Subject: Twin-arm rock bolting rig for small headings

We build underground machines for metal mines and want to add a self-propelled, twin-arm rock bolting rig, 30 a year. Today miners bolt by hand under unsupported roof. The new rig must drill the hole, set the bolt and hold the steel mesh while one operator stays under a protective roof.

It works in headings from 3.8 to 5.5 m high and wide, in roof and walls. Our customers stock 39 mm slotted friction bolts, 1.5 to 2.2 m long, with 150 mm square plates, set in 38 mm holes. We need at least eight bolts on board. The drill must be pushed with 12 kN, and the head set against the rock with 10 kN before drilling starts. Mesh pieces weigh up to 50 kg.

When driving, the rig must stay within 2.0 m width and 2.6 m height, with 250 mm ground clearance. It must climb 1 in 7 and turn within a 7 m outer radius. The operator's roof should rise at least 750 mm for a better view, and must pass ISO 3449 for falling objects. Shaft cages limit the rig to 17 t.

Power for drilling is 55 kW at 380 V, three-phase, from a 125 A socket that may be 80 m away. Between headings there is no supply. Everything is wet, gritty and knocked about. One fitter must be able to lift off any side panel, so none over 30 kg.

Works cost should stay under 480,000 euros. Our works cuts, bends, welds and bores steel plate. We have no foundry and only one boring mill, and won't pay for press tools at this volume.

**Design reasoning**

## What the heading fixes

A 2.2 m bolt, with some over-drilling, takes about 2.27 m of hole, so the head will be over 3 m long and must still stand upright under a 3.8 m roof. The same head must reach 5.5 m. Roof thrust pushes it down at the end of a long boom, on a machine under 2.0 m wide.

| Choice | Taken | Rejected, and why |
|---|---|---|
| Second arm | slim mesh arm, about 0.65 t | second full boom and head, about 2.85 t: 15 t becomes 17.2 t, with a second drill to pay for |
| Boom | 2.9 m, telescoping 1.25 m | fixed 2.9 m: sets a full-depth hole only to 5.38 m |
| Frame | hinged midway, ±38° | rigid, same 3.4 m wheelbase, inner front wheel steered 38°: 7.3 m outer radius |
| Jacks | front pair on sliding beams | fixed at working width: about 2.9 m wide |
| Feed | cylinder with 2:1 ropes | direct cylinder: over 4.8 m long when run out, in a 3.38 m head |

## Two tools, one hole

The drill and bolt driver have separate feeds, 90° apart at 340 mm radius on a turret. The stinger stands on the turret's axis and holds the head to the rock while the turret turns, so the driver arrives on the drilled hole.

A ten-place magazine stands beside the turret. Its loader hands a bolt to the driver while the drill is working. Bolts of 1.8 to 2.2 m reach through the tray to a lower seat, set by hand.

## 2.43 m of feed in a 3.26 m head

Each 50 mm feed cylinder moves 1,215 mm, and ropes double this. At 140 bar it gives 27.5 kN, hence 13.7 kN at the slide. The 10 mm rope breaks at 69.8 kN, a factor of 5.1. With the stinger 120 mm out, the head is 3.38 m long.

At 45° lift and full telescope, the stinger reaches 1.65 + 4.15 sin 45° + 0.49 + 0.98 + 0.21 = 6.26 m.

## Boom and wrist under roof thrust

Feed pressure pilots the stinger's valve down, so feed and stinger together press with 15.7 kN, not 24.5. The head weighs about 1,200 kg (11.8 kN) and its mast stands 5.2 m from the boom foot.

| Axis | Needed | Available |
|---|---|---|
| Boom lift, level | (15.7 + 11.8) × 5.2 = 143 kN m, plus about 50 for boom and wrist | 2 × 258 kN × 0.43 m = 222 kN m |
| Boom swing, wall hole | 15.7 × 5.4 = 85 kN m | about 100 kN m |
| Wrist swing, wall hole | 15.7 × 1.55 = 24 kN m | 36 kN m |
| Wrist tilt | (15.7 + 11.8) × 1.05 = 29 kN m, plus its own frame | 158 kN × 0.278 m = 44 kN m |
| Head roll | 13.7 × 0.79 + (2 + 11.8) × 0.45 = 17 kN m; 21 with the stinger at full force too | 24 kN m |
| Head advance | under 15.7 + 11.8 = 27.5 kN | 39 kN |
| Mesh arm lift, level | 0.49 kN × 6.0 m = 3 kN m, plus about 12 for the arm | 106 kN × 0.17 m = 18 kN m |
| Mesh hand lift | 0.49 kN × 0.73 m = 0.36 kN m, plus about 0.4 for the hand | 1.0 kN m |

The inner boom is a 174 mm welded box with 25 mm flanges and 15 mm webs. Its square corners let the bronze pads bear straight on the webs; a rolled tube's round corners would not. At the front pads, about 116 kN m on 615 cm³ gives 189 MPa in S355.

The head is held to the roll drive by 14 M20 screws: 14 × 200 kN × 0.15 × 0.099 m = 42 kN m by friction, with four dowels besides.

## Standing on jacks, driving on wheels

Take the boom nearly level, fully out and swung 45°, with feed and stinger both at full force. On jacks 0.82 m from the centre line, the overturning moment is about 128 kN m against 95 holding. With the front jacks run out to 1.38 m, it is about 83 against 109. The outriggers are therefore needed, and they slide in for driving. Switches on beams, jacks and the folded boom must let the boom out only on spread jacks, and the jacks in only with the boom folded. This need is missed: the folded pose and its rest, the switches' places out of harm's way, and their leads along the sliding beams have still to be worked out.

On 1 in 7, 15 t needs about 21 kN plus 4 kN of rolling drag. Four wheels at 6 kN m on a 0.487 m radius pull 49 kN. An 81 kW diesel drives both axles hydrostatically; a battery for ramp work would strain the cost aim.

## Mains, oil and hoses

The reel holds 19 turns in three layers: 19 × 3 × π × 0.75 m = 134 m of room for 100 m of cable. The cable enters a 160 A slip ring through its hollow shaft. Oil works at 210 bar. In drilling, flushing water cools it, so no large fan is needed in the heading.

Boom hoses pass over the boom's root and hang in a guarded loop that pays out with the telescope. A turn beside the wrist gives slack for head roll. The mesh arm has its own hanging loops.

## Plate, tube and bought units

At 30 a year, without a foundry, the structure is cut plate and stock tube. Many pin bores lie in turned bosses or rings, which spares the boring mill.

| Pieces | Material | Process and what it asks |
|---|---|---|
| Frames, swing post, boom, wrist | S355 plate | flame or plasma cut, welded, bored; flat parts with open weld access |
| Mesh links, canopy posts, outrigger beams | S355 hollow section | sawn; stock sizes, with shims where the mesh tubes slide |
| Hoods, consoles | DC01, 3 mm | laser cut and bent; simple folds |
| Pivot pins | 42CrMo4 | turned, hardened, ground |
| Bushes, boom pads | phosphor bronze | turned or cut; greased |
| Guide columns, advance rods | hardened, chromed shafting | sawn, drilled |
| Centralizer and bolt jaws, rope anchors | 450 HB wear steel | cut, drilled |
| Slide liners | acetal | sawn, milled; replaceable in steel holders |

Axles, engine, motor, pumps, cylinders, rotary actuators, rock drill, valves and controls are bought. Developing our own would not pay at this volume.

## Building and servicing it

1. Weld and bore the frames, hang the axles and join the hinge.
2. Add jacks, wheels, reel, power pack, cab and canopy.
3. Pin on the swing post, then the boom assembled on a bench, then the wrist.
4. Bolt the bare head carrier to the roll drive before the mast goes in.
5. Fit turret, magazine and mesh arm; lay the hoses and close the hoods.

The engine-bay sides are split because one full-length panel would weigh about 37 kg. The sides of the front consoles are screwed to lugs, because a console welded whole would weigh about 57 kg. They come off one at a time, as the other side holds the console up; the inner one is open below and lifts off over the hoses. A pin locks the frames straight for service. Boom pads are greased through their covers, and shims take up wear.

## Check against the brief

| Target | Verdict |
|---|---|
| Headings 3.8 to 5.5 m | height met: 3.38 m head, 6.26 m reach; wall holes, and roof holes close to the walls, to be tested |
| Bolts 1.5 to 2.2 m, eight on board | met: ten places; longer bolts need a longer feed |
| 12 kN feed, 10 kN set | met before friction, even straight up, where the moving parts' own weight (about 115 and 50 kg) counts: the feed has 140 bar (13.7 − 1.1 = 12.6 kN) and the set 17 bar (10.8 − 0.5 = 10.3 kN); 125 and 16 bar would leave some 11 and 9.7 kN. Friction is to be tested, so the valves are set by the force measured at bit and stinger pad; the set falls to about 2 kN at full feed |
| 50 kg mesh | to be tested at full reach |
| 2.0 m wide, 2.6 m high | carrier met: 1.80 and 2.28 m; with head and arms folded, not shown: the 3.26 m head stays square to its roll axis, so it fits neither upright nor across. A slanting pose must be worked out before release, then tested |
| 250 mm clearance | carrier met: 277 mm, under the raised jacks; the boom's hanging hoses to be tested |
| 1 in 7 | met on pull; speed to be tested |
| 7 m outer radius | carrier met: 6.2 m; with folded arms ahead, to be worked out with that pose and tested |
| Roof rises 750 mm | met: 870 mm |
| ISO 3449 | to be tested; 8 mm roof on joists and rafters |
| 17 t | met at the specified 15 t; to be weighed |
| 55 kW, 380 V, 80 m | met at 80 m: 55 kW motor, about 105 A from the 125 A socket, 100 m cable. Missed close to the socket: wound in three layers, the 35 mm² cores carry only about half their free rating of some 160 A. A thicker cable with a larger reel and slip ring, or a length that must come off the reel first, has to be settled |
| Wet, grit and knocks | to be tested: cabinet and slip ring are IP65, lamps and head module IP67, pivots greased |
| Panels under 30 kg | met: the heaviest hood side weighs about 24 kg, and the heaviest piece of a front console about 22 kg |
| 480,000 euros | not costed: quotes for the bought units and the works' own hours must be added up before release; served by one drilling boom, plate and tube, and bought units |

Trade-offs that remain:

- **Pilot valve:** if it sticks, 24.5 kN at 5.4 m asks 132 kN m of the boom swing, above its 115 kN m relief setting. A pressure switch on the stinger's port is to cut the feed if the set doesn't fall as the feed builds up. Its switching point, between 17 bar and the 3 bar or so left at full feed, is to be tested. Alone it can't tell a feed that presses from one that still runs free, when the set rightly stays at 17 bar. A second switch, on the pilot line from the feeds, is still missing, so a stuck valve isn't caught yet.
- **Low boom:** swung fully out, the lift cylinders meet a mudguard at about 8° of lift. This stays open: a stop must keep the boom above it when swung out.
- **Aiming:** no axis has an encoder, so the operator places the head by eye.
- **Magazine:** when it is full, every second bolt plate lies on its neighbours. It is refilled by hand, so the operator must leave the seat for that. The head must first be drawn back under bolted roof. Once the seat is empty, its switch makes the controller cut the current to every valve of boom, head and mesh arm except those that turn the magazine. Long bolts go in at a single gate, so a hand-held two-hand control, which comes with the rig and plugs into the head module, brings each place round to it. With the seat empty, nothing else turns the magazine. Whether its lead lets the operator stand clear of the turning bolts is to be tested.

The model that follows still lacks a folded pose for driving, a stop for the low boom, an answer to the wound cable's heat, the switches on beams, jacks and the folded boom, and the one on the feeds' pilot line. They hold up its release.

design.py (build123d, millimetres) builds the pieces and their assembly, and ends with product, the parts list, where each made piece names the folder of its shop programs. Its other words: bodies: what moves as one, the first standing still; joins: how the copies of a body hold; joints: a tree, each at 0 in the pose drawn; stops: copies that meet at the end of a range; loops: pins that close a linkage; couples: gears, screws, belts and cables; cables: drawn only; order: each copy with the way it comes from, and how far; show: about six seconds of the product at work; carries: the load of its use; yearly: how many are made in a year; spec: the ratings, loads, sizes and flows of such a product; drives: what moves each axis; tools: tool points with their payload. Part 1 of 7:

FILE: design.py
"""Twin-arm underground rock bolting rig: articulated carrier, telescopic boom with bolting head, and mesh arm."""

import math
from contextlib import contextmanager
from functools import cache, partial
from typing import NamedTuple

from build123d import *


# The front axle lies at y = 0; the rig faces -y and stands on its jacks.
# Boom, head and mesh arm have frames of their own: x along the link, y to its left.

STEER_RANGE = (-38, 38)
ROCK_RANGE = (-7, 7)
SWING, SWING_RANGE = 30, (-45, 46)
LIFT, LIFT_RANGE = 39, (-16, 45)
WRIST_RANGE = (-46, 46)
TILT, TILT_RANGE = -34, (-45, 16)
ROLL_RANGE = (-180, 180)
INDEX_STEP = 45
LOADER, LOADER_CLEAR, GUIDE_OPEN = 85, 10, 62
SLEW, SLEW_RANGE = -22, (-45, 45)
SHOULDER, SHOULDER_RANGE = 60, (0, 60)
ELBOW, ELBOW_RANGE = -28, (-68, 60)
HAND, HAND_TURN, HAND_RANGE = 58, -15, (-90, 90)

# Stock thicknesses and fits
SKIN = 3
TANK_T = 4
GUARD = 5
LIGHT = 10
MEDIUM = 15
PLATE = 20
CHEEK = 25
HEAVY = 30
BLOCK = 40
RUN = 0.1  # a running shaft is this much under its bore
TIGHT = 0.08  # a bush is this much over its seat
BUSH_PLAY = 0.15  # and its bore this much over size: pressing it in takes half of that
END_PLAY = 0.5
WELD_PLAY = 1  # end play where a welded frame sets the width
TOOLING_HOLE = 7
CLEAR = {6: 6.6, 8: 9, 10: 11, 12: 13.5, 16: 17.5, 20: 22, 24: 25}  # ISO 273, medium; fine for M24
PITCH = {6: 1, 8: 1.25, 10: 1.5, 12: 1.75, 16: 2, 20: 2.5, 24: 3}
HEX_HEAD = {8: (13, 5.3), 10: (16, 6.4), 12: (18, 7.5), 16: (24, 10), 20: (30, 12.5)}  # ISO 4017
SUNK_HEAD = 2.24  # ISO 10642, in diameters
CIRCLIP = {25: (23.9, 1.3, 1.2), 40: (37.5, 1.85, 1.75), 60: (57, 2.15, 2), 80: (76.5, 2.65, 2.5)}  # DIN 471: groove, its width, ring
CIRCLIP_LUGS = {25: (4.4, 3, 2, 4, 4.2, 1.8), 40: (6, 4.4, 2.5, 5, 5.6, 6), 60: (7.4, 5.8, 2.5, 5, 6.3, 13.3),
                80: (8.6, 7.4, 3, 6, 7, 27.3)}  # lug, back, hole, lug width, gap, grams

# Pivots
LIFT_PIN, BIG_PIN, SMALL_PIN, PIN_HEAD, PIN_TAIL, PIN_FLAT = 80, 60, 40, 8, 9, 2
BUSH_SEAT = {40: 50, 60: 72, 80: 92, 120: 135}
BUSH_LENGTH, FOOT_BUSH_LENGTH, BUSH_FLANGE = 36, 70, 4
GREASE_WAY, DEEP_WAY, GREASE_GROOVE, NIPPLE_SEAT = 5, 7, 4, 10
DOWEL_D, DOWEL_LENGTH, DOWEL_GRIP = 20, 50, 0.02  # ISO 8735, m6 in holes reamed together
EAR_T, EAR_R, KING_R, KING_REACH = 80, 75, 85, 180
KING_GAP = EAR_T + 2 * (BUSH_FLANGE + END_PLAY)
BOSS_D, FOOT_BOSS_D, BOSS_LENGTH = 110, 120, 235
FORK_GAP = BOSS_LENGTH + 2 * (BUSH_FLANGE + END_PLAY)
FORK_W = FORK_GAP + 2 * CHEEK
EYE_W, LUG_GAP, LUG_R, LUG_REACH, LUG_BASE = 50, 51, 45, 80, 100
KEY_SHAFT, KEY_W, KEY_TOP, KEY_REACH, KEY_PLAY = 32, 10, 19.3, 85, 0.04  # DIN 6885 A 10 x 8
KEYWAY_W = KEY_W + RUN
DRIVE_SQUARE, SQUARE_PLAY = 36, 0.15  # ISO 5211
HUB_D, HUB_JOURNAL, HUB_LENGTH = 80, 40, 70
HOSE_WAY, HOSE_RING, GROMMET_D, TWIN_SLOT = 90, 155, 130, (60, 30)

# Carrier
HALF_WIDTH = 875
WHEELBASE = 3400
AXLE_Z, AXLE_R = 670, 65
TYRE_R, TYRE_W, TYRE_GRIP, RIM_R, WHEEL_X = 487, 230, 6, 254, 755  # 8.25-20
WHEEL_PCD, WHEEL_PILOT, WHEEL_BOLTS, WHEEL_DISC = 275, 221, 8, 14  # ISO 4107
RAIL_X, RAIL_T, BELLY_Z, RAIL_TOP = 410, 40, 470, 1000
RAIL_IN = RAIL_X - RAIL_T
DECK_Z = RAIL_TOP + PLATE
NOSE_Y, NOSE_Z, KNEE_Y, APRON_END = -895, 815, -400, -140
APRON_SLOPE = math.degrees(math.atan2(RAIL_TOP - NOSE_Z, KNEE_Y - NOSE_Y))
APRON_BOLTS_Y = (-340, -180)
AXLE_PAD_Z, AXLE_PAD, AXLE_BOLTS = 760, (240, 280), (170, 210)
AXLE_PAD_X = RAIL_X - RAIL_T / 2
HINGE_Y = WHEELBASE / 2
HINGE_ZS, HINGE_WAY_Z = (550, 900), 784
FRONT_END, REAR_START = HINGE_Y - KING_REACH, HINGE_Y + KING_REACH
SHAFT_Z, SPLINE_D, SPLINE_LENGTH, PINION_D, PINION_NOSE = 700, 46, 60, 70, 260
SHAFT_D, CARDAN_HALF, MIDSHIP_BOLTS = 50, 110, [(-78.5, 0), (78.5, 0)]  # UCFL 210
STEER_X, STEER_Z, STEER_WALL_Y = 290, 720, 900
PEDESTAL_X, PEDESTAL_Y, PEDESTAL_BACK, PEDESTAL_TOP = 320, 500, 960, 1950
FLOOR_Y, CAB_END = PEDESTAL_Y + HEAVY, 2090
GUARD_R, GUARD_ARC = 530, (40, 168)
CONSOLE_IN, CONSOLE_FRONT, CONSOLE_BACK, CONSOLE_TOP = 582, -35, 900, 2000
CONSOLE_SILL, CONSOLE_BROW, CONSOLE_RAKE, CONSOLE_R = 1205, 1780, 200, 60
CONSOLE_X, CONSOLE_W = (CONSOLE_IN + HALF_WIDTH) / 2, HALF_WIDTH - CONSOLE_IN - 2 * SKIN
HEAD_LAMP_Z = 1340
CONSOLE_HOLES = {"stop": (-90, 620), "display": (90, 760)}
DESK_XS, DESK_END = (-340, -20), 1230
DESK_HOLES = {"Travel lever": (-280, 1170), "Parking brake switch": (-170, 1180), "Key switch": (-80, 1180), "Pump switch": (-80, 1090)}
PANEL_HOLE = 22.5  # IEC 60947-5-1
VALVE_Y, VALVE_FEET, REAR_VALVE_AT = 720, (240, 240), (-5, 3060)
STEP_YS, STEP_ZS, STEP_IN = (820, FRONT_END - LIGHT), (550, 810), 620
SEAT_AT, SEAT_FEET = (-330, 1720), (300, 300)
CUSHION_Z = 330  # a low seat: 1090 of head room stay under the lowered roof
ARMREST_X, ARMREST_Z = 290, CUSHION_Z + 90
ARMREST_HOLES = [("Joystick", -ARMREST_X, -240), ("Joystick", ARMREST_X, -240), ("Emergency stop", -ARMREST_X, -140), ("Mode switch", ARMREST_X, -140)]
PEDALS_AT, PEDAL_FEET = [(-430, 1140), (-260, 1140)], (120, 140)  # travel and brake
HELM_AT, CONTROLLER_AT, BOX_FEET = (SEAT_AT[0], 1575), (150, 1500), (140, 180)
HELM_RAKE, HELM_COLUMN, HELM_WHEEL = 35, 510, 320  # the rim stands 700 over the floor, clear of the knees
OUTRIGGER_Y, OUTRIGGER_HALF, OUTRIGGER_STROKE = -760, 630, 560
SLEEVE_SECTION, BEAM_SECTION, BEAM_LENGTH = (120, 220, 8), (100, 200, 12), 1300
JACK_X, JACK_TOP, JACK_MOUTH, JACK_STROKE, JACK_FOOT = 1380, 1100, 530, 460, 65
JACK_D, JACK_BORE, JACK_ROD, JACK_PAD = 105, 90, 70, 70
JACK_BOLTS = [(y, z) for y in (-75, 75) for z in (850, 1050)]
JACK_STAND = JACK_PAD + PLATE
REAR_JACK, JACK_HOSE_WAY, CRADLE_HOSE_X = (800, 4080), (2960, 910), 320
POST_X, POST_Y, POST_SECTION, POST_SLEEVE = 775, 1980, (100, 100, 10), (120, 120, 8)
SLEEVE_ZS, POST_FOOT, CROSS_BEAM_SECTION = (880, 2060), 1400, (70, 140, 5)
JOIST_YS, JOIST_SECTION = (1325, 1510), (120, 60, 8)  # ahead of the operator's head
ROOF_Z, ROOF_X, ROOF_YS, ROOF_DROP, ROOF_T = 2930, 835, (1120, 2100), 180, 8
ROOF_UNDER = ROOF_Z - ROOF_T
CANOPY_RANGE = (-480, 390)
CANOPY_PORTS = [(side * 18, 20) for side in (-1, 1)]  # G 1/4
CANOPY_HOSE_X, DIVIDER_AT, SMALL_FEET = 640, (0, 1980), (100, 100)
LOCK_AT, LOCK_PARKED, LOCK_HOLE = (300, 1970), (640, 1850), 41  # articulation lock, ISO 10570
WORK_LAMP_X, SPOT_LAMP_X, LAMP_Y = 535, 310, 1190

# Rear unit
DECK_YS, DECK_X = (2720, 4240), 560
TAIL_END, TAIL_Z, BUMPER_T = 5370, 600, 100
WAIST_Z, NOSE_TOP = 840, 985
TRUNNION_D, TRUNNION_PLATE, TRUNNION_BOLTS = 120, 300, (230, 230)
DROP_BOX_Y, DROP_BOX_L, DROP_BOX_FEET = 2400, 200, (360, 140)
WING_Z, WING_Y, SHELF_Z = 1300, 2585, 900
HOOD_FOOT, HOOD_Z, HOOD_R, HOOD_END, LID_X = WING_Z + 4, 2060, 160, 4250, 610
HOOD_SEAM, ROOF_RAIL_W, PEG_X, HOOD_PEGS, TAIL_PEGS = 2, 90, 660, (2608, 4222), (40, 1130)
HOOD_SPLIT, SPLIT_PEGS, HANDLE_YS, HANDLE_Z = 3400, (3370, 3430), ((2740, 3280), (3560, 4100)), 1400
TAIL_SLOPE, TAIL_LENGTH, TAIL_X = 14, 1300, HALF_WIDTH - SKIN - 1
LOUVRE_YS, LOUVRE_Z, LOUVRE, LOUVRE_PITCH, LOUVRE_ROWS = (3600, 4020), 1660, (320, 24), 62, 6
LATCH_YS, LATCH_Z = (3140, 3920, 4700), 1400
ENGINE_AT, ENGINE_FEET, CRANK_Z = (-250, 3660), (480, 560), 260
MOUNT_D, MOUNT_H, MOUNT_BOLTS = 80, 40, [(0, -55), (0, 55)]  # the engine's rubber mounts, under load
MOTOR_AT, MOTOR_FEET, MOTOR_Z = (270, 3760), (406, 349), 250  # IEC 250M
PUMP_BOLTS, PUMP_PILOT = [(-90.5, 0), (90.5, 0)], 127  # SAE C, two bolts
ENGINE_FACE, MOTOR_FACE = 420, 520
MOTOR_FLANGE, MOTOR_HALF = 550, 290  # IEC 60072 FF500
SUCTION, SUCTION_BORE, SUCTION_AT, FLUSH_AT = 90, 76, (125, 130), (455, 2860)
WATER_DRAIN = (240, 2780)
RADIATOR_AT, RADIATOR_FEET = (-250, 4160), (540, 70)
SILENCER_AT, SILENCER_FEET, EXHAUST_WAY = (-215, 4010), (240, 160), (25, 4060)
WING_X = (DECK_X + HALF_WIDTH) / 2 - 12
CABINET_Y, CABINET, CABINET_FEET, GLAND_Z = 2950, (250, 560, 600), (160, 620), 310
COMPRESSOR_Y, FILTER_Y, UNIT_FEET = 3520, 3960, (160, 340)
STACK_X, STACK_D = -540, 90
OIL_TANK_Y, OIL_TANK = 3420, (264, 1480, 630)  # 240 L
FUEL_TANK_AT, FUEL_TANK = (-760, 4810), (180, 840, 380)  # 54 L
WATER_PUMP_AT, COOLER_AT, BATTERY_X, BATTERY_YS = (-550, 4460), (550, 4460), 765, (4530, 5080)
BATTERY_FEET, ISOLATOR_AT, EARTH_AT = (120, 500), (540, 5120), (-470, 2820)
REEL_Y, REEL_Z, REEL_D, REEL_CORE, COIL_DEPTH = 4805, 1120, 1095, 660, 100
REEL_BOLTS = [(-90, -170), (90, -170), (0, -170)]
FAIRLEAD_Z, FAIRLEAD_WAY, FAIRLEAD_FEET = TAIL_Z + 160, (500, 140), (620, 200)
PLUG_AT, PLUG_FEET = (-520, 1080), (240, 170)  # outside on the bumper, beyond the fairlead
REEL_X = RAIL_IN - BLOCK - BUSH_FLANGE - WELD_PLAY - (HUB_LENGTH - HUB_JOURNAL)

# Boom
SWING_Y = PEDESTAL_Y - KING_REACH
SWING_ZS, SWING_LEVER, SWING_RAM_X, SWING_RAM_Z = (900, 1850), 275, 255, 915
SWING_FOOT_Y, KEEL_X, KEEL_Z = FRONT_END - HEAVY - KING_REACH, 110, SHAFT_Z + 70
POST_BACK, POST_FRONT, POST_BOX_ZS, LEVER_RING, LIFT_RING = 100, 250, (830, 1480), 80, 116
BOOM_FOOT, LIFT_FOOT, LIFT_EYE, LIFT_RAM_Y = (200, 1650), (350, 1240), (1150, -200), 74
BOOM_W, BOOM_T, BOOM_START, BOOM_MOUTH = 234, 20, 140, 1970
BOOM_IN = BOOM_W - 2 * BOOM_T
BOOM_H = BOOM_IN + 2 * HEAVY
PAD_XS, PAD_COVER, PAD_BOLTS = (1480, 1880), (150, 150), (110, 110)
PAD_LENGTH, PAD_T, SHIM_T, PAD_PEG, PEG_NOSE, PEG_PLAY = 170, 8, 1.5, 50, 45, 0.3
HOSE_GUARD_XS = (720, 1060)
INNER_W, INNER_XS, TELESCOPE_STROKE = BOOM_IN - 2 * (SHIM_T + PAD_T + END_PLAY), (185, 2170), 1250
TELESCOPE_PORTS = [(38, side * 19) for side in (-1, 1)]  # G 1/2
TIP_PLATE, TIP_BOLTS = (340, 300), [(y, z) for y in (-140, 140) for z in (-110, 0, 110)]
HOSE_RING_AT = (-80, -280)
WRIST_X, WRIST_D, WRIST_HALF, WRIST_PCD = 2400, 370, 170, 240
KNUCKLE_XS, KNUCKLE_TOP_T, TILT_FOOT_X, TILT_LUG_REACH, BOOM_LENGTH = (2560, 2680), 50, 2170, 95, 2900
TILT_ARM_W, TILT_BACK, TILT_EYE_Z, TILT_NOSE, TILT_DEPTH = 180, 30, 330, 220, 220
ROLL_Z = 490
TIP_DOWELS, WRIST_DOWELS = [(-140, -55), (140, 55)], [(0, -80), (0, 80)]
ROLL_DOWELS = [(y, z) for y in (-50, 50) for z in (-50, 50)]
COWL_W, COWL_XS, COWL_ZS = 380, (2, 934), (-220, 205)

# Bolting head: x along the roll axis, z along the hole
CARRIER_XS, CARRIER_W, CARRIER_ZS = (940, 1320), 340, (-250, 95)
ADVANCE_RODS, ADVANCE_RAM_AT, ADVANCE_RANGE = [(1040, 70), (1250, 70)], (1145, -70), (-270, 210)
ROD_THREAD, ROD_SCREW, ROD_THREAD_DEPTH = 24, 70, 52
MAST_AT, MAST_D, MAST_WALL, MAST_ZS, MAST_TOP = (1050, 450), 120, 8, (-480, 435), 675
COLLAR_D, COLLAR_LENGTH = 170, 210
STINGER_TOP, STINGER_PAD, STINGER_STROKE = 1530, (210, 100), 670
BRACKET_T = 80
BRACKET_ZS = (MAST_ZS[0] + COLLAR_LENGTH + BUSH_FLANGE, -930)
COLUMN_X, COLUMN_Y, COLUMN_D, COLUMN_SINK, COLUMN_ZS = 175, 80, 50, 34, (-2230, 760)
TOOL_R, FEED_STROKE = 340, 2430
ROPE = 10  # 6x36 WS with steel core, grade 1960, galvanised, EN 12385-4
FEED_RAM_X, SHEAVE_X, SHEAVE_D, SHEAVE_W, SHEAVE_RIM, SHEAVE_BORE = 150, 222, 200, 20, 6, 25
SHEAVE_SHIFT = 13  # the two sheaves lie to either side of the barrel, so that each rope passes the other's terminals
RETURN_SHEAVE, FEED_SHEAVE = (SHEAVE_SHIFT, -2150), (-SHEAVE_SHIFT, -640)  # y and z
INNER_ROPE_Y, OUTER_ROPE_Y = SHEAVE_D / 2 - SHEAVE_SHIFT, SHEAVE_D / 2 + SHEAVE_SHIFT
TENSIONER_AT, TERMINAL_THREAD = (SHEAVE_X, -OUTER_ROPE_Y), 16
SLIDE_ZS, SLIDE_X, SLIDE_IN, SLIDE_T, SLIDE_BEND = (-2225, -1785), 252, 130, 12, 20
ROPE_LUG_Z, RETURN_LUG_Z, ROPE_LUG_EDGE = -2050, -1825, 15
FEED_STOP_Z = SLIDE_ZS[1] + FEED_STROKE + 9
HOLDER, HOLDER_BOLTS, LINER_POCKET, POCKET_RELIEF = (60, 35, 215), (-70, 70), (48, 193), 10
HOLDER_ZS = (SLIDE_ZS[0] + HOLDER[2] / 2, SLIDE_ZS[1] - HOLDER[2] / 2)
TOOL_BOLTS = [(y, z) for y in (-95, 95) for z in (-2150, -1860)]
TOOL_NOSE, SHANK_TOP, DOLLY_TOP, STEEL_LENGTH = -1740, -1640, -1400, 2475
BOLT_D, BOLT_LENGTH, SHORT_BOLT, BOLT_RING, BOLT_PLATE, BOLT_PLATE_T = 39, 2200, 1500, 25, 150, 6
JAW, JAW_STROKE, JAW_RAM_Y = (60, 55, 50), 40, 105
JAW_RAM_BOLTS = [(TOOL_R + x, JAW_RAM_Y + y) for x, y in ((-27, 20), (27, 80))]
GUIDE_PIVOT, GUIDE_BOLTS, GUIDE_JAW_T = (200, 27), [(-66, 0), (-36, 0)], 12
VALVE_WALL, HEAD_VALVE_Z, HEAD_VALVE_FEET = 130, -2010, (400, 300)
MAGAZINE_AT, MAGAZINE_R, MAGAZINE_PLACES, MAGAZINE_DISCS = (300, 490), 165, 10, (-940, -400)
STAR_PCD, STAR_T, STAR_GRIP = 150, 12, 0.8
TRAY_Z, TRAY_R, TRAY_SLOT, TRAY_POST = -1055, 208, 44, (700, 215)
MAGAZINE_FOOT, MAGAZINE_FILLED = TRAY_Z + END_PLAY, (1, 3, 5)
BOLT_SEAT_Z, BOLT_SEAT_T, BOLT_SEAT_RIM, SEAT_COLLAR, SEAT_STOP_PCD = DOLLY_TOP + 10, 8, 60, (116, 30), 56
SEAT_STOP_Z = BOLT_SEAT_Z - BOLT_SEAT_T - SEAT_COLLAR[1]
LOADER_AT, LOADER_ARMS = (540, 250), (-680, -490)
TO_DRIVER, TO_MAGAZINE = Vector(MAST_AT[0] - TOOL_R, MAST_AT[1]) - Vector(LOADER_AT), Vector(MAGAZINE_AT) - Vector(LOADER_AT)
LOADER_R = TO_DRIVER.length
HEAD_RING, HEAD_RING_TILT = (TRAY_POST[0], -10, -770), -45

# Mesh arm
MESH_AT = (-100, 750)
MESH_BOSS_D, MESH_BOSS_LENGTH = 80, 211
MESH_GAP = MESH_BOSS_LENGTH + 2 * (BUSH_FLANGE + END_PLAY)
MESH_W = MESH_GAP + 2 * PLATE
MESH_FOOT, MESH_RAM_X, SHOULDER_EYE_X, ELBOW_FOOT_X = (40, 290), 165, 620, 790
LINK_SECTION, LINK_XS, LINK_LENGTH, ELBOW_DROP, ELBOW_LEVER = (140, 140, 5), (70, 1500), 1770, 50, 225
FOREARM_SECTION, FOREARM_XS = (140, 140, 8), (110, 1890)
MESH_INNER_SECTION, MESH_INNER_XS, MESH_STROKE = (110, 110, 8), (120, 1910), 1500
MESH_PORT_WAY, MESH_PORT_WAYS = 25, [(side * 15, 38) for side in (-1, 1)]  # for the telescope's two hoses
BUTTON_XS, BUTTON_D, BUTTON_STEM = (1660, 1850), 60, 25
YOKE_XS, YOKE_EYE = (1200, 1480), (110, 108)
HAND_X, HAND_LINK = 2040, 360
BAR_X, BAR_SECTION, BAR_SLIDE, BAR_LENGTH, BAR_STROKE, SADDLE_LENGTH = 95, (50, 50, 4), (40, 40, 3), 950, 400, 430
BAR_RAM_Z, BAR_RAM_Y = -30, -190
PRONG_X, PRONG_THROAT = 50, 15
MESH_WIRE, MESH_PITCH, MESH_WIRES = 6, 140, (4, 15)


class Ram(NamedTuple):
    """A double-acting cylinder with eyes (pin), tapped ends (thread) or a front flange (pcd)."""

    bore: int
    rod: int
    tube: int
    stroke: float
    closed: float
    pin: int = 0
    eye: int = EYE_W
    thread: int = 0
    pcd: int = 0
    barrel: int = 0
    neck: int = 0


class Rotary(NamedTuple):
    """A rotary actuator: body, mounting bolt circle, and the output's bolt circle (none for a keyed or square shaft)."""

    d: int
    length: int
    pcd: int
    thread: int
    count: int
    flange: int
    out: int = 0
    hangs: bool = False
    out_count: int = 0
    out_thread: int = 0
    square: bool = False


# Cylinders and actuators
STEER_RAM = Ram(80, 45, 95, 375, 586, SMALL_PIN)
SWING_RAM = Ram(140, 70, 160, 405, 788, BIG_PIN, KING_GAP - WELD_PLAY, barrel=660, neck=95)
LIFT_RAM = Ram(125, 70, 145, 450, 902, LIFT_PIN, 85, barrel=750, neck=155)
TILT_RAM = Ram(110, 50, 127, 345, 588, SMALL_PIN, barrel=520)
SHOULDER_RAM = Ram(80, 45, 95, 220, 490, SMALL_PIN)
ELBOW_RAM = Ram(90, 45, 105, 410, 768, SMALL_PIN)
TELESCOPE_RAM = Ram(100, 50, 115, TELESCOPE_STROKE, INNER_XS[1] - BOOM_START - HEAVY, thread=20, barrel=1500)
OUTRIGGER_RAM = Ram(40, 25, 50, OUTRIGGER_STROKE, JACK_X - JACK_STAND + OUTRIGGER_HALF - OUTRIGGER_STROKE, thread=12, barrel=1200)
CANOPY_RAM = Ram(63, 45, 75, CANOPY_RANGE[1] - CANOPY_RANGE[0], ROOF_UNDER - PLATE - SLEEVE_ZS[0] + CANOPY_RANGE[0], thread=16, barrel=1500)
ADVANCE_RAM = Ram(60, 35, 70, ADVANCE_RANGE[1] - ADVANCE_RANGE[0], 615, thread=16, pcd=100, barrel=600)
STINGER_RAM = Ram(90, 80, 100, STINGER_STROKE, 960, thread=20, pcd=145, barrel=870)
FEED_RAM = Ram(50, 35, 60, FEED_STROKE / 2, 1660, thread=16, barrel=1620)
MESH_RAM = Ram(40, 28, 50, MESH_STROKE, MESH_INNER_XS[1] - FOREARM_XS[0], thread=12, barrel=1700)
BAR_RAM = Ram(25, 16, 35, BAR_STROKE, BAR_LENGTH / 2 + 5 - BAR_RAM_Y, thread=8, barrel=620)
ROLL_DRIVE = Rotary(280, 690, 320, 16, 12, 20, out=210, out_count=18, out_thread=20)
SLEW_DRIVE = Rotary(240, 300, 295, 16, 8, 20, out=160, hangs=True)
HAND_DRIVE = Rotary(130, 180, 165, 10, 6, 12, out=80)
TURN_DRIVE = Rotary(130, 290, 165, 10, 6, 12, out=80)
INDEX_DRIVE = Rotary(160, 140, 200, 12, 4, 12, square=True)
SMALL_DRIVE = Rotary(90, 260, 130, 10, 4, 12)
MAGAZINE_DRIVE = SMALL_DRIVE._replace(length=TRAY_Z - CHEEK - SEAT_STOP_Z)
REEL_DRIVE = Rotary(100, 170, 140, 10, 4, 12)
SLIP_RING = Rotary(150, 190, 190, 10, 4, 12)
RING_SHAFT, RING_BORE, RING_FLAT, RING_TERMINALS = 45, 36, 21.5, 100
OUTPUT_PROUD = 25


# ---------------------------------------------------------------- Sketch and feature helpers

X, Y, Z = Vector(1, 0, 0), Vector(0, 1, 0), Vector(0, 0, 1)
SIDES = (-1, 1)
ON_BASE = (Align.CENTER, Align.CENTER, Align.MIN)
CUT = Mode.SUBTRACT


def polar(r, degrees, at=(0, 0)):
    return at[0] + r * math.cos(math.radians(degrees)), at[1] + r * math.sin(math.radians(degrees))


def circle_of(pcd, count, at=(0, 0)):
    return [polar(pcd / 2, (k + 0.5) * 360 / count, at) for k in range(count)]


def corners(size, at=(0, 0)):
    return [(at[0] + i * size[0] / 2, at[1] + j * size[1] / 2) for i in SIDES for j in SIDES]


def belt(*stations, mode=Mode.ADD):
    """A face whose edge runs anticlockwise through corners (x, y) and round circles (x, y, r); a negative r is hollow."""
    stations = [(*s, 0)[:3] for s in stations]
    runs = []
    for (x0, y0, r0), (x1, y1, r1) in zip(stations, stations[1:] + stations[:1]):
        normal = math.degrees(math.atan2(y1 - y0, x1 - x0) - math.acos((r0 - r1) / math.hypot(x1 - x0, y1 - y0)))
        runs.append((Vector(polar(r0, normal, (x0, y0))), Vector(polar(r1, normal, (x1, y1)))))
    edges = []
    for (start, end), (onward, _) in zip(runs, runs[1:] + runs[:1]):
        edges.append(Edge.make_line(start, end))
        if (onward - end).length > 1e-6:
            edges.append(Edge.make_tangent_arc(end, end - start, onward))
    face = Face(Wire(edges))
    add(face if face.normal_at().Z > 0 else -face, mode=mode)


def outline(*points, mode=Mode.ADD):
    """A polygon; a third number rounds that corner."""
    stations = []
    for before, here, after in zip(points[-1:] + points[:-1], points, points[1:] + points[:1]):
        if len(here) == 2:
            stations.append(here)
            continue
        corner = Vector(here[:2])
        back, on = (Vector(before[:2]) - corner).normalized(), (Vector(after[:2]) - corner).normalized()
        sine = on.cross(back).Z
        centre = corner + (back + on) * (here[2] / abs(sine))
        stations.append((centre.X, centre.Y, math.copysign(here[2], sine)))
    belt(*stations, mode=mode)


def strip(thickness, *points):
    """The section of a folded sheet: the metal lies left of the line; a third number is that bend's inside radius."""
    spots = [Vector(p[:2]) for p in points]
    lefts = [Z.cross((b - a).normalized()) for a, b in zip(spots, spots[1:])]
    near, far = [], []
    for point, spot, a, b in zip(points, spots, lefts[:1] + lefts, lefts + lefts[-1:]):
        across = spot + (a + b) * (thickness / (1 + a.dot(b)))
        turns_left = a.cross(b).Z > 0
        near.append((spot.X, spot.Y, *(r + thickness * turns_left for r in point[2:])))
        far.append((across.X, across.Y, *(r + thickness * (not turns_left) for r in point[2:])))
    outline(*near, *far[::-1])


def panel(x0, x1, y0, y1, r=0, mode=Mode.ADD):
    with Locations(((x0 + x1) / 2, (y0 + y1) / 2)):
        if r:
            RectangleRounded(abs(x1 - x0), abs(y1 - y0), r, mode=mode)
        else:
            Rectangle(abs(x1 - x0), abs(y1 - y0), mode=mode)


def window(x0, x1, y0, y1, r=0):
    panel(x0, x1, y0, y1, r, CUT)


def holes(d, *points):
    with Locations(*points):
        Circle(d / 2, mode=CUT)


def hose_slot(length, width, at):
    with Locations(at):
        SlotOverall(length, width, mode=CUT)


def tooling_holes(*points):
    holes(TOOLING_HOLE, *points)  # they hold a wide plate on the mill


def box_section(w, h, wall):
    """Hollow section to EN 10219."""
    RectangleRounded(w, h, 2 * wall)
    RectangleRounded(w - 2 * wall, h - 2 * wall, wall, mode=CUT)


def tube_section(d, wall):
    Circle(d / 2)
    Circle(d / 2 - wall, mode=CUT)


def block(x0, x1, y0, y1, z0, z1, r=0, mode=Mode.ADD):
    solid = Solid.make_box(abs(x1 - x0), abs(y1 - y0), abs(z1 - z0), Plane((min(x0, x1), min(y0, y1), min(z0, z1))))
    add(solid.fillet(r, solid.edges()) if r else solid, mode=mode)


def boss(d, length, along, *starts, mode=Mode.ADD):
    add([Solid.make_cylinder(d / 2, length, Plane(start, z_dir=along)) for start in starts], mode=mode)


def drill(d, depth, along, *starts):
    boss(d, depth, along, *starts, mode=CUT)


def grease_way(mouth, out, depth, d=GREASE_WAY):
    """The M10 x 1 seat of a nipple, and the way from it to the bearing."""
    drill(10, NIPPLE_SEAT, -out, mouth)
    drill(d, depth, -out, mouth)


def on_z(z, points):
    return [(x, y, z) for x, y in points]


def on_y(y, points):
    return [(x, y, z) for x, z in points]


def on_x(x, points):
    return [(x, y, z) for y, z in points]


def foot_plate(feet, thread, thickness):
    """The bolting foot of a bought unit."""
    w, h = feet[0] / 2 + 1.5 * thread, feet[1] / 2 + 1.5 * thread
    block(-w, w, -h, h, 0, thickness)
    drill(CLEAR[thread], thickness, Z, *on_z(0, corners(feet)))


# ---------------------------------------------------------------- Parts list

S355, S235, SHEET = "structural steel S355", "mild steel S235", "steel DC01"
ALLOY, SHAFTING, WEAR_STEEL = "alloy steel 42CrMo4", "hardened shaft steel", "wear steel 450 HB"
BRONZE, ACETAL = "phosphor bronze", "acetal (POM)"
YELLOW, GREY, SAGE, BLACK = "#f7bd00 paint", "#7f8893 paint", "#8d927f paint", "#1b1c20 paint"
DARK, BLUE, CHROME, ZINC = "#3a3d44 paint", "#5d7596 paint", "chrome", "zinc steel"
PIECES, MAKERS = {}, {}


def listed(name, maker, **entry):
    PIECES[name], MAKERS[name] = entry, cache(maker)
    return MAKERS[name]


def title(maker):
    return maker.__name__.removeprefix("make_").replace("_", " ").capitalize()


def made(material, finish):
    return lambda maker: listed(title(maker), maker, folder=maker.__name__.removeprefix("make_"), material=material, finish=finish)


def buy(name, maker, sold_as, finish, kg, material="steel", **more):
    return listed(name, maker, bought=sold_as, finish=finish, grams=round(kg * 1000, 1), material=material, **more)


def bought(sold_as, finish, kg, **more):
    return lambda maker: buy(title(maker), maker, sold_as, finish, kg, **more)


def threads(d, depth, along, starts, male=False, pitch=None):
    return [{"male": male, "d": d, "pitch": pitch or PITCH[d], "from": list(s), "to": list(Vector(s) + along * depth)} for s in starts]


# ---------------------------------------------------------------- Fasteners, pins and bushes


def hex_bolt(d, length):
    flats, head = HEX_HEAD[d]
    with BuildPart() as bolt:
        with BuildSketch():
            RegularPolygon(flats / 2, 6, major_radius=False)
        extrude(amount=head)
        boss(d, length, -Z, (0, 0, 0))
    return bolt.part


def cap_screw(d, length):
    with BuildPart() as screw:
        Cylinder(0.75 * d, d, align=ON_BASE)
        boss(d, length, -Z, (0, 0, 0))
        with BuildSketch(Plane.XY.offset(d)):
            RegularPolygon((d - 2) / 2, 6, major_radius=False)
        extrude(amount=-d / 2, mode=CUT)
    return screw.part


def countersunk_screw(d, length):
    with BuildPart() as screw:
        with BuildSketch(Plane.XZ):
            outline((0, -length), (d / 2, -length), (d / 2, (1 - SUNK_HEAD) * d / 2), (SUNK_HEAD * d / 2, 0), (0, 0))
        revolve()
        with BuildSketch():
            RegularPolygon(d / 3, 6, major_radius=False)
        extrude(amount=-d / 3, mode=CUT)
    return screw.part


def set_screw(d, length):
    with BuildPart() as screw:
        boss(d, length, -Z, (0, 0, 0))
        with BuildSketch():
            RegularPolygon(d / 4, 6, major_radius=False)
        extrude(amount=-d / 2, mode=CUT)
    return screw.part


def circlip(d):
    groove, _, thickness = CIRCLIP[d]
    lug, back, hole, wide, gap, _ = CIRCLIP_LUGS[d]
    inner, across = groove / 2, gap / 2 + wide / 2
    with BuildPart() as ring:
        with BuildSketch() as blank:
            with Locations((0, 0.2 * back)):
                Circle(inner + 0.8 * back)
            with Locations((-across, -0.6 * inner), (across, -0.6 * inner)):
                Rectangle(wide, inner + lug, align=(Align.CENTER, Align.MAX))
            Circle(inner + lug, mode=Mode.INTERSECT)
            Circle(inner, mode=CUT)
            Rectangle(gap, inner + 2 * lug, align=(Align.CENTER, Align.MAX), mode=CUT)
            fillet(blank.vertices(), 0.15 * back)
            down = math.sqrt((inner + lug - hole) ** 2 - across**2)
            holes(hole, (-across, -down), (across, -down))
        extrude(amount=thickness)
    return ring.part


# Bolts and screws are class 10.9 and go in with medium thread lock
for size in ((8, 20), (10, 25), (10, 35), (12, 30), (12, 40), (12, 60), (12, 110), (16, 40), (16, 50), (16, 65), (20, 50), (20, 70), (20, 80)):
    listed("Bolt M%dx%d" % size, partial(hex_bolt, *size), bought="ISO4017 M%dx%d" % size)
listed("Column screw", partial(countersunk_screw, 12, 70), bought="ISO10642 M12x70")
listed("Stop screw", partial(cap_screw, 12, 30), bought="ISO4762 M12x30")
listed("Roll screw", partial(cap_screw, 20, 50), bought="ISO4762 M20x50")  # class 12.9, tightened crosswise to 550 N m
listed("Rod screw", partial(cap_screw, ROD_THREAD, ROD_SCREW), bought=f"ISO4762 M{ROD_THREAD}x{ROD_SCREW}")  # class 12.9, tightened to 1150 N m
listed("Pad screw", partial(cap_screw, 20, 50), bought="ISO4762 M20x50")
listed("Set screw", partial(set_screw, 10, 20), bought="ISO4026 M10x20")
for size, (groove, width, ring) in CIRCLIP.items():
    buy(f"Circlip {size}", partial(circlip, size), f"shaft circlip DIN 471 {size} x {ring}, groove {groove} x {width}", "blackened spring steel",
        CIRCLIP_LUGS[size][-1] / 1000, "spring steel")


NIPPLE_THREAD, NIPPLE_HEX = 5.5, 3


@bought("grease nipple M10x1, DIN 71412 A, straight", ZINC, 0.0061, material=ZINC, threads=threads(10, NIPPLE_THREAD, Z, [(0, 0, -NIPPLE_THREAD)], True, 1))
def make_grease_nipple():
    with BuildPart() as nipple:
        boss(10, NIPPLE_THREAD, -Z, (0, 0, 0))
        chamfer(nipple.edges().group_by(Axis.Z)[0], 0.6)
        with BuildSketch():
            RegularPolygon(5.5, 6, major_radius=False, rotation=30)
        extrude(amount=NIPPLE_HEX)
        with BuildSketch(Plane.XZ.shift_origin((0, 0, NIPPLE_HEX))):
            outline((0, 0), (3, 0), (2.45, 1.4), (2.45, 2.8), (3.25, 3.8), (3.25, 4.9), (1.6, 7.5), (0, 7.5))
        revolve()
        drill(2, 0.5, -Z, (0, 0, NIPPLE_HEX + 7.5))
        with Locations((0, 0, NIPPLE_HEX + 6.6)):
            Sphere(0.9)
        drill(2.5, NIPPLE_THREAD + NIPPLE_HEX, Z, (0, 0, -NIPPLE_THREAD))
    return nipple.part


@bought(f"hardened dowel pin with pulling thread, ISO 8735 {DOWEL_D} m6 x {DOWEL_LENGTH}", "steel", 0.11)
def make_dowel():
    with BuildPart() as dowel:
        Cylinder((DOWEL_D + DOWEL_GRIP) / 2, DOWEL_LENGTH)
        chamfer(dowel.edges().filter_by(GeomType.CIRCLE), 1)
        drill(8.5, 24, -Z, (0, 0, DOWEL_LENGTH / 2))
    return dowel.part


def headed_pin(d, grip):
    groove, width, _ = CIRCLIP[d]
    with BuildPart() as pin:
        Cylinder((d - RUN) / 2, grip + PIN_TAIL, align=ON_BASE)
        boss(d + 14, PIN_HEAD, -Z, (0, 0, 0))
        rims = pin.edges().filter_by(GeomType.CIRCLE).sort_by(Axis.Z)
        chamfer([rims[0], rims[-1]], 1.5)
        with BuildSketch(Plane.XY.offset(grip + END_PLAY)):
            tube_section(d + 2, (d + 2 - groove) / 2)
        extrude(amount=width, mode=CUT)
        block(d / 2 + PIN_FLAT, d, -d, d, -PIN_HEAD, 0, mode=CUT)
    return pin.part


@made(S355, YELLOW)
def make_pin_keeper():
    with BuildPart() as keeper:
        with BuildSketch():
            panel(0, 14, -20, 20, 2)
        extrude(amount=PIN_HEAD)
    return keeper.part


listed("Wrist pin keeper", make_pin_keeper, folder="pin_keeper", material=S355, finish=BLACK)


PINS = {
    "King pin": (BIG_PIN, KING_GAP + 2 * HEAVY),
    "Boom pin": (BIG_PIN, FORK_W),
    "Lift pin": (LIFT_PIN, FORK_W),
    "Cylinder pin": (SMALL_PIN, LUG_GAP + 2 * PLATE),
    "Mesh arm pin": (SMALL_PIN, MESH_W),
}


@made(ALLOY, ZINC)
def make_king_pin():
    return headed_pin(*PINS["King pin"])


@made(ALLOY, ZINC)
def make_boom_pin():
    return headed_pin(*PINS["Boom pin"])


@made(ALLOY, ZINC)
def make_lift_pin():
    return headed_pin(*PINS["Lift pin"])


@made(ALLOY, ZINC)
def make_cylinder_pin():
    return headed_pin(*PINS["Cylinder pin"])


@made(ALLOY, ZINC)
def make_mesh_arm_pin():
    return headed_pin(*PINS["Mesh arm pin"])


def flanged_bush(bore, length=BUSH_LENGTH, grooved=False):
    """A grooved bush takes grease from its seat, however it is turned, through two cross holes."""
    r = (BUSH_SEAT[bore] + TIGHT) / 2
    with BuildPart() as bush:
        Cylinder(r, length, align=ON_BASE)
        boss(BUSH_SEAT[bore] + 22, BUSH_FLANGE, -Z, (0, 0, 0))
        Hole((bore + BUSH_PLAY) / 2)
        rims = bush.edges().filter_by(GeomType.CIRCLE).group_by(Axis.Z)
        chamfer([*rims[-1], rims[0].sort_by(SortBy.RADIUS)[0]], 1)
        if grooved:
            with BuildSketch(Plane.XY.offset(length / 2)):
                tube_section(BUSH_SEAT[bore] + 2, 2)
            extrude(amount=GREASE_GROOVE / 2, both=True, mode=CUT)
            drill(GREASE_GROOVE - 1, 2 * r, X, (-r, 0, length / 2))
    return bush.part


@made(BRONZE, "bronze")
def make_pivot_bush():
    return flanged_bush(BIG_PIN, grooved=True)


@made(BRONZE, "bronze")
def make_boom_foot_bush():
    return flanged_bush(LIFT_PIN, FOOT_BUSH_LENGTH)


@made(BRONZE, "bronze")
def make_mesh_arm_bush():
    return flanged_bush(SMALL_PIN)


@made(BRONZE, "bronze")
def make_trunnion_bush():
    return flanged_bush(TRUNNION_D, grooved=True)


def pivot_boss(d, length, seat, bush=BUSH_LENGTH):
    """A bush goes into each end; the room between them holds grease."""
    with BuildPart() as tube:
        with BuildSketch():
            tube_section(d, (d - seat) / 2 + 1)
        extrude(amount=length / 2, both=True)
        for side in SIDES:
            drill(seat, bush + 2, Z * -side, (0, 0, side * length / 2))
        rims = tube.edges().filter_by(GeomType.CIRCLE).group_by(Axis.Z)
        chamfer([rims[k].sort_by(SortBy.RADIUS)[0] for k in (0, -1)], 1)
        drill(10, d / 2, -X, (d / 2, 0, 0))
    return tube.part


@made(S355, YELLOW)
def make_boom_boss():
    return pivot_boss(BOSS_D, BOSS_LENGTH, BUSH_SEAT[BIG_PIN])


@made(S355, YELLOW)
def make_boom_foot_boss():
    return pivot_boss(FOOT_BOSS_D, BOSS_LENGTH, BUSH_SEAT[LIFT_PIN], FOOT_BUSH_LENGTH)


@made(S355, YELLOW)
def make_mesh_arm_boss():
    return pivot_boss(MESH_BOSS_D, MESH_BOSS_LENGTH, BUSH_SEAT[SMALL_PIN])


@made(S355, YELLOW)
def make_king_lug():
    with BuildPart() as lug:
        with BuildSketch():
            belt((KING_REACH, -110), (KING_REACH, 110), (0, 0, KING_R))
            holes(BIG_PIN, (0, 0))
        extrude(amount=HEAVY)
    return lug.part


EAR_NIPPLE = (*polar(EAR_R, 135), EAR_T / 2), Vector(polar(1, 135))


@made(S355, YELLOW)
def make_king_ear():
    half = FORK_GAP / 2
    with BuildPart() as ear:
        with BuildSketch():
            belt((POST_BACK, -half), (KING_REACH, -half), (KING_REACH, half), (POST_BACK, half), (0, 0, EAR_R))
            holes(BUSH_SEAT[BIG_PIN], (0, 0))
            tooling_holes(*corners((80, 120), (120, 0)))
        extrude(amount=EAR_T)
        grease_way(*EAR_NIPPLE, EAR_R)
    return ear.part


@made(S355, YELLOW)
def make_cylinder_lug():
    with BuildPart() as lug:
        with BuildSketch():
            belt((LUG_REACH, -LUG_BASE / 2), (LUG_REACH, LUG_BASE / 2), (0, 0, LUG_R))
            holes(SMALL_PIN, (0, 0))
        extrude(amount=PLATE)
    return lug.part


listed("Wrist lug", make_cylinder_lug, folder="cylinder_lug", material=S355, finish=BLACK)


def keyed_bore():
    Circle(KEY_SHAFT / 2)
    panel(0, KEY_TOP, -KEYWAY_W / 2, KEYWAY_W / 2)


def hub_blank():
    with BuildPart() as hub:
        Cylinder((BIG_PIN - RUN) / 2, HUB_JOURNAL, align=ON_BASE)
        chamfer(hub.edges().sort_by(Axis.Z)[0], 1)
        boss(HUB_D, HUB_LENGTH - HUB_JOURNAL, Z, (0, 0, HUB_JOURNAL))
    return hub.part


@made(S355, DARK)
def make_drive_hub():
    with BuildPart() as hub:
        add(hub_blank())
        with BuildSketch():
            keyed_bore()
        extrude(amount=HUB_LENGTH, mode=CUT)
        drill(10, BIG_PIN / 2, X, (-BIG_PIN / 2, 0, HUB_JOURNAL / 2))
    return hub.part


# ---------------------------------------------------------------- Hydraulic cylinders, along z from the base

RAM_FLANGE, RAM_TAP, PORT_DEPTH = 15, 32, 15


def rod_neck(ram):
    return ram.pin / 2 + 36 if ram.pin else 0


def ram_stations(ram):
    """Where the barrel starts, where its bore starts, the piston's length, and where the barrel ends."""
    neck = ram.neck or rod_neck(ram)
    return neck, neck + (20 if ram.pin else RAM_TAP + 6), 0.6 * ram.bore, ram.barrel or ram.closed - neck - 12


def ram_port(ram):
    """The hose port on the holding valve."""
    return Vector(ram.tube / 2 + min(0.35 * ram.tube, 37), 0, ram_stations(ram)[1] + 70)


def ram_eye(ram, z, neck):
    r = ram.pin / 2 + 18
    boss(2 * r, ram.eye, Y, (0, -ram.eye / 2, z))
    block(-0.7 * r, 0.7 * r, -EYE_W / 2, EYE_W / 2, z, z + neck)
    drill(ram.pin, ram.eye, Y, (0, -ram.eye / 2, z))


def ram_barrel(ram):
    neck, floor, piston, front = ram_stations(ram)
    port = ram_port(ram)
    with BuildPart() as barrel:
        boss(ram.tube, front - neck, Z, (0, 0, neck))
        if ram.pcd:
            boss(ram.pcd + 25, RAM_FLANGE, -Z, (0, 0, front))
            drill(CLEAR[10], RAM_FLANGE, -Z, *on_z(front, circle_of(ram.pcd, 4)))
        elif ram is TELESCOPE_RAM:  # its valve and ports lie in the base
            drill(FEEDER, PORT_DEPTH, Z, *on_z(0, TELESCOPE_PORTS))
        elif ram is CANOPY_RAM:  # likewise, from the side
            drill(LOOM, PORT_DEPTH, -X, *on_x(ram.tube / 2, CANOPY_PORTS))
        else:
            block(0, port.X, -0.3 * ram.tube, 0.3 * ram.tube, port.Z - 40, port.Z + 40)
            boss(ram.tube / 7, front - port.Z - 30, Z, (*polar(0.55 * ram.tube, 50 if ram is SWING_RAM else 0), port.Z))
        if ram.pin:
            ram_eye(ram, 0, neck)
        elif not ram.pcd:
            drill(ram.thread, RAM_TAP, Z, (0, 0, 0))
        drill(ram.bore, piston + ram.stroke, Z, (0, 0, floor))
        drill(ram.rod + RUN, front - floor, Z, (0, 0, floor))
    return barrel.part

def ram_rod(ram):
    neck, (_, floor, piston, _) = rod_neck(ram), ram_stations(ram)
    with BuildPart() as rod:
        boss(ram.bore - RUN, piston, Z, (0, 0, floor))
        boss(ram.rod, ram.closed - neck - floor, Z, (0, 0, floor))
        if ram.pin:
            ram_eye(ram, ram.closed, -neck)
        else:
            drill(ram.thread, RAM_TAP, -Z, (0, 0, ram.closed))
    return rod.part


def feed_barrel(ram):
    """The barrel travels, rod downward, and carries a guide shoe and a sheave journal at each end."""
    groove, width, _ = CIRCLIP[SHEAVE_BORE]
    shoulder, guide = SHEAVE_X - SHEAVE_W / 2 - FEED_RAM_X, COLUMN_X - FEED_RAM_X
    reach, tail = COLUMN_Y - 14, 4
    with BuildPart() as barrel:
        _, floor, piston, front = ram_stations(ram)
        boss(ram.tube, front, Z, (0, 0, 0))
        for y, z in ((-across, COLUMN_ZS[0] + ram.closed - at) for across, at in (RETURN_SHEAVE, FEED_SHEAVE)):
            block(guide - 13, guide + 25, -reach, reach, z - 30, z + 30)
            drill(COLUMN_D + END_PLAY, 60, Z, *[(guide, side * COLUMN_Y, z - 30) for side in SIDES])
            boss(45, shoulder - guide, X, (guide, y, z))
            boss(SHEAVE_BORE - RUN, SHEAVE_W + tail, X, (shoulder, y, z))
            drill(GREASE_WAY, SHEAVE_W, X, (shoulder + tail, y, z))
            drill(GREASE_GROOVE - 1, SHEAVE_BORE, Y, (shoulder + SHEAVE_W / 2, y, z))
            with BuildSketch(Plane((shoulder + SHEAVE_W + END_PLAY, y, z), z_dir=X)):
                tube_section(groove + 4, 2)
            extrude(amount=width, mode=CUT)
        drill(ram.bore, piston + ram.stroke, Z, (0, 0, floor))
        drill(ram.rod + RUN, front - floor, Z, (0, 0, floor))
    return barrel.part


RAMS = {
    "Steering": STEER_RAM, "Swing": SWING_RAM, "Lift": LIFT_RAM, "Tilt": TILT_RAM, "Telescope": TELESCOPE_RAM,
    "Outrigger": OUTRIGGER_RAM, "Canopy": CANOPY_RAM, "Advance": ADVANCE_RAM, "Stinger": STINGER_RAM, "Feed": FEED_RAM,
    "Shoulder": SHOULDER_RAM, "Elbow": ELBOW_RAM, "Mesh telescope": MESH_RAM, "Crossbar": BAR_RAM,
}
for name, ram in RAMS.items():
    ends = "two guide shoes, sheave journals with flush grease nipples" if ram is FEED_RAM else f"eye ends for {ram.pin} mm pins" if ram.pin else "front flange" if ram.pcd else "tapped ends"
    sold_as = f"hydraulic cylinder {ram.bore}/{ram.rod} x {ram.stroke:g}, {ends}, holding valve, 210 bar"
    kg_per_mm2 = math.pi / 4 * ram.closed * 7.85e-6
    base = threads(ram.thread, RAM_TAP, Z, [(0, 0, 0)]) if ends == "tapped ends" else []
    tip = threads(ram.thread, RAM_TAP, -Z, [(0, 0, ram.closed)]) if ram.thread else []
    barrel = partial(feed_barrel if ram is FEED_RAM else ram_barrel, ram)
    buy(f"{name} cylinder barrel", barrel, sold_as, BLACK, 1.2 * (ram.tube**2 - ram.bore**2) * kg_per_mm2, threads=base)
    buy(f"{name} cylinder rod", partial(ram_rod, ram), sold_as, CHROME, ram.rod**2 * kg_per_mm2, "steel, hard chromed", threads=tip)


# ---------------------------------------------------------------- Rotary actuators, along z

OUTPUT_T, OUTPUT_TAP = 40, 30


def rotor_room(d, top, play):
    """Output journal, neck and thrust collar; with play, the room for them in the housing."""
    mode = CUT if play else Mode.ADD
    boss(d + play, OUTPUT_T + play, -Z, (0, 0, top), mode=mode)
    boss(0.6 * d + play, 2 * OUTPUT_T, -Z, (0, 0, top), mode=mode)
    boss(d + play, 20 + 2 * play, -Z, (0, 0, top - 2 * OUTPUT_T + play), mode=mode)


def output_holes(drive):
    return circle_of(drive.out, drive.out_count or drive.count)


def flange_z(drive):
    """The face of the mounting flange that seats, below the output face."""
    return -OUTPUT_PROUD - drive.flange if drive.hangs else -drive.length


def actuator_port(drive):
    return Vector(drive.d / 2 + 22, 0, -0.55 * drive.length)


def helical_housing(drive):
    port = actuator_port(drive)
    with BuildPart() as housing:
        boss(drive.d, drive.length - OUTPUT_PROUD, Z, (0, 0, -drive.length))
        boss(drive.pcd + 2.5 * drive.thread, drive.flange, Z, (0, 0, flange_z(drive)))
        drill(CLEAR[drive.thread], drive.flange, Z, *on_z(flange_z(drive), circle_of(drive.pcd, drive.count)))
        if drive is ROLL_DRIVE:
            drill(DOWEL_D, drive.flange, Z, *[(0, side * drive.pcd / 2, flange_z(drive)) for side in SIDES])
        if not drive.hangs:
            block(0, port.X, -22, 22, port.Z - 35, port.Z + 35)
        rotor_room(drive.out + 3 * drive.thread, 0, RUN)
    return housing.part


def helical_output(drive):
    with BuildPart() as output:
        rotor_room(drive.out + 3 * drive.thread, 0, 0)
        drill(drive.out_thread or drive.thread, OUTPUT_TAP, -Z, *on_z(0, output_holes(drive)))
        if drive is ROLL_DRIVE:
            drill(DOWEL_D, OUTPUT_TAP, -Z, *on_z(0, ROLL_DOWELS))
    return output.part


def ring_rotor(play):
    """The slip ring's shaft and ring drum; with play, the room for them in the housing."""
    mode = CUT if play else Mode.ADD
    boss(RING_SHAFT - KEY_PLAY + play, KEY_REACH + 17, -Z, (0, 0, KEY_REACH - 3), mode=mode)
    boss(90 + play, 120 + 2 * play, -Z, (0, 0, play - 20), mode=mode)


def hollow_output(_):
    """The trailing cable runs through its bore to the terminals of the rings."""
    with BuildPart() as output:
        ring_rotor(0)
        drill(RING_BORE, RING_TERMINALS + KEY_REACH, Z, (0, 0, -RING_TERMINALS))
        chamfer(output.edges().group_by(Axis.Z)[-1], 1)
        block(-RING_SHAFT, -RING_FLAT, -RING_SHAFT, RING_SHAFT, HUB_JOURNAL, HUB_LENGTH, mode=CUT)
    return output.part


SEAT_STOP_HOLES, SEAT_STOP_TAP = on_z(-MAGAZINE_DRIVE.length, circle_of(SEAT_STOP_PCD, 4)), 16


def keyed_housing(drive):
    port = actuator_port(drive)
    with BuildPart() as housing:
        boss(drive.d, drive.length, -Z, (0, 0, 0))
        chamfer(housing.edges().sort_by(Axis.Z)[0], 8)
        boss(drive.pcd + 2.5 * drive.thread, drive.flange, -Z, (0, 0, 0))
        boss(BUSH_SEAT[BIG_PIN] - 0.4, 3, Z, (0, 0, 0))
        drill(CLEAR[drive.thread], drive.flange, -Z, *on_z(0, circle_of(drive.pcd, drive.count)))
        if drive is MAGAZINE_DRIVE:
            drill(8, SEAT_STOP_TAP, Z, *SEAT_STOP_HOLES)
        else:
            block(0, port.X, -20, 20, port.Z - 30, port.Z + 30)
        if drive is SLIP_RING:
            ring_rotor(RUN)
        else:
            rotor_room(50, 3, RUN)
    return housing.part


def keyed_output(drive):
    with BuildPart() as output:
        rotor_room(50, 3, 0)
        if drive.square:
            with BuildSketch():
                RectangleRounded(DRIVE_SQUARE - SQUARE_PLAY, DRIVE_SQUARE - SQUARE_PLAY, 4)
            extrude(amount=KEY_REACH - 3)
        else:
            boss(KEY_SHAFT - KEY_PLAY, KEY_REACH - 3, Z, (0, 0, 0))
            block(0, KEY_TOP - 0.3, (KEY_PLAY - KEY_W) / 2, (KEY_W - KEY_PLAY) / 2, 20, KEY_REACH - 5)
    return output.part


ROTARIES = {
    "Roll actuator": (ROLL_DRIVE, "helical hydraulic rotary actuator 24 kN m, holds 58 kN m, 360 deg, holding valve, 210 bar", 260),
    "Slew actuator": (SLEW_DRIVE, "helical hydraulic rotary actuator 7 kN m, 90 deg, holding valve, 210 bar", 95),
    "Hand lift actuator": (HAND_DRIVE, "helical hydraulic rotary actuator 1000 N m, 180 deg, holding valve, 210 bar", 18),
    "Hand turn actuator": (TURN_DRIVE, "helical hydraulic rotary actuator 500 N m, 180 deg, holding valve, 210 bar", 20),
    "Index actuator": (INDEX_DRIVE, "two-vane hydraulic rotary actuator 1000 N m, three locked stops 45 deg apart, square 36, 210 bar", 22),
    "Loader actuator": (SMALL_DRIVE, "hydraulic rotary actuator 200 N m, three adjustable stops, holding valve, 32 mm keyed shaft", 13),
    "Magazine actuator": (MAGAZINE_DRIVE, "hydraulic indexing actuator 200 N m, ten locked stops, 32 mm keyed shaft in taper bearings, ports and four M8 in its tail", 15),
    "Reel motor": (REEL_DRIVE, "hydraulic orbit motor 250 cm3, 400 N m, 32 mm keyed shaft", 11),
    "Slip ring": (SLIP_RING, "slip ring 4 x 160 A, 1000 V, IP65, hollow shaft 45 with a 36 mm cable bore, with geared end-of-cable switch", 12),
}
for name, (drive, sold_as, kg) in ROTARIES.items():
    tapped = threads(drive.out_thread or drive.thread, OUTPUT_TAP, -Z, on_z(0, output_holes(drive))) if drive.out else []
    tail = {"threads": threads(8, SEAT_STOP_TAP, Z, SEAT_STOP_HOLES)} if drive is MAGAZINE_DRIVE else {}
    output = helical_output if drive.out else hollow_output if drive is SLIP_RING else keyed_output
    shaft_kg = 4 if drive is SLIP_RING else {0: 1.6, 80: 5.5, 160: 20, 210: 30}[drive.out]
    buy(f"{name} housing", partial(helical_housing if drive.out else keyed_housing, drive), sold_as, BLACK if drive.out else DARK, kg - shaft_kg, **tail)
    buy(f"{name} shaft", partial(output, drive), sold_as, DARK, shaft_kg, threads=tapped)


# ---------------------------------------------------------------- Front frame

SLEEVE_W, SLEEVE_H, _ = SLEEVE_SECTION
CONSOLE_BOLTS = [(x, CONSOLE_BACK + 35) for x in (-110, 110)]


@made(S355, GREY)
def make_front_rail():
    notch, roof, end = AXLE_PAD[1] / 2 + 1, AXLE_PAD_Z + HEAVY, FRONT_END - HEAVY
    with BuildPart() as rail:
        with BuildSketch():
            outline((NOSE_Y, BELLY_Z + 30), (KNEE_Y, BELLY_Z), (-notch, BELLY_Z, 30), (-notch, roof), (notch, roof), (notch, BELLY_Z, 30),
                    (end, BELLY_Z), (end, RAIL_TOP), (KNEE_Y, RAIL_TOP, 60), (NOSE_Y, NOSE_Z))
            window(NOSE_Y, OUTRIGGER_Y + SLEEVE_W, AXLE_Z - SLEEVE_H / 2, AXLE_Z + SLEEVE_H / 2)
        extrude(amount=RAIL_T)
        drill(10, 30, -Y, *[(y, RAIL_TOP, RAIL_T / 2) for y in APRON_BOLTS_Y])
    return rail.part


@made(S355, GREY)
def make_front_bumper():
    with BuildPart() as bumper:
        with BuildSketch():
            panel(-RAIL_X, RAIL_X, AXLE_Z - SLEEVE_H / 2 - 20, NOSE_Z, 10)
        extrude(amount=PLATE)
    return bumper.part


@made(S355, GREY)
def make_bumper_cheek():
    """It stands on the bumper in line with a rail, and has a lashing eye."""
    back, low = NOSE_Y - PLATE, AXLE_Z - SLEEVE_H / 2 - 60
    eye = (back - 45, NOSE_Z - 10)
    with BuildPart() as cheek:
        with BuildSketch():
            belt((back, low), (back, NOSE_Z + 20), (*eye, 42), (back - 20, low))
            holes(25, eye)
        extrude(amount=RAIL_T)
    return cheek.part


@made(S355, GREY)
def make_axle_pad():
    with BuildPart() as pad:
        with BuildSketch():
            RectangleRounded(*AXLE_PAD, 15)
            holes(20, *corners(AXLE_BOLTS))
        extrude(amount=HEAVY)
    return pad.part


@made(S355, GREY)
def make_steering_wall():
    with BuildPart() as wall:
        with BuildSketch():
            panel(-RAIL_IN, RAIL_IN, BELLY_Z + PLATE, STEER_Z + 90)
            holes(130, (0, SHAFT_Z))
        extrude(amount=HEAVY)
    return wall.part


@made(S355, GREY)
def make_front_belly_plate():
    """It runs back to the lower hinge fork; the cylinders' pins are reached through its two openings."""
    with BuildPart() as plate:
        with BuildSketch():
            panel(-RAIL_IN, RAIL_IN, PINION_NOSE + 20, FRONT_END - HEAVY)
            for side in SIDES:
                window(side * (KEEL_X + 15), side * HALF_WIDTH, STEER_WALL_Y + 50, FRONT_END - 120, 40)
        extrude(amount=PLATE)
    return plate.part


@made(S355, GREY)
def make_front_bulkhead():
    with BuildPart() as wall:
        with BuildSketch():
            panel(-RAIL_X, RAIL_X, BELLY_Z, RAIL_TOP)
            hose_slot(250, 60, (0, HINGE_WAY_Z))
            with Locations((0, SHAFT_Z)):
                holes(SHAFT_D + 20, (0, 0))
                holes(16, *MIDSHIP_BOLTS)
            for side in SIDES:
                window(side * 155, side * (RAIL_IN - 10), STEER_Z - 70, STEER_Z + 100, 30)
        extrude(amount=HEAVY)
    return wall.part


PEDESTAL_HOSE_WAYS = [(side * 230, 1660) for side in SIDES]
HOSE_PLATE_BOLTS = [(x, z) for x in (-50, 0, 50) for z in (-390, -160, 230)]


@made(S355, YELLOW)
def make_pedestal_face():
    with BuildPart() as face:
        with BuildSketch():
            outline((-RAIL_IN, KEEL_Z), (RAIL_IN, KEEL_Z), (RAIL_IN, DECK_Z), (PEDESTAL_X + 10, DECK_Z + 200), (PEDESTAL_X + 10, PEDESTAL_TOP),
                    (-PEDESTAL_X - 10, PEDESTAL_TOP), (-PEDESTAL_X - 10, DECK_Z + 200), (-RAIL_IN, DECK_Z))
            for side in SIDES:
                window(side * (KEEL_X + 5), side * (RAIL_IN - 30), SWING_RAM_Z - 88, RAIL_TOP, 20)
            with Locations(*PEDESTAL_HOSE_WAYS):
                holes(GROMMET_D + 10, (0, 0))
                holes(12, *HOSE_PLATE_BOLTS)
        extrude(amount=HEAVY)
    return face.part
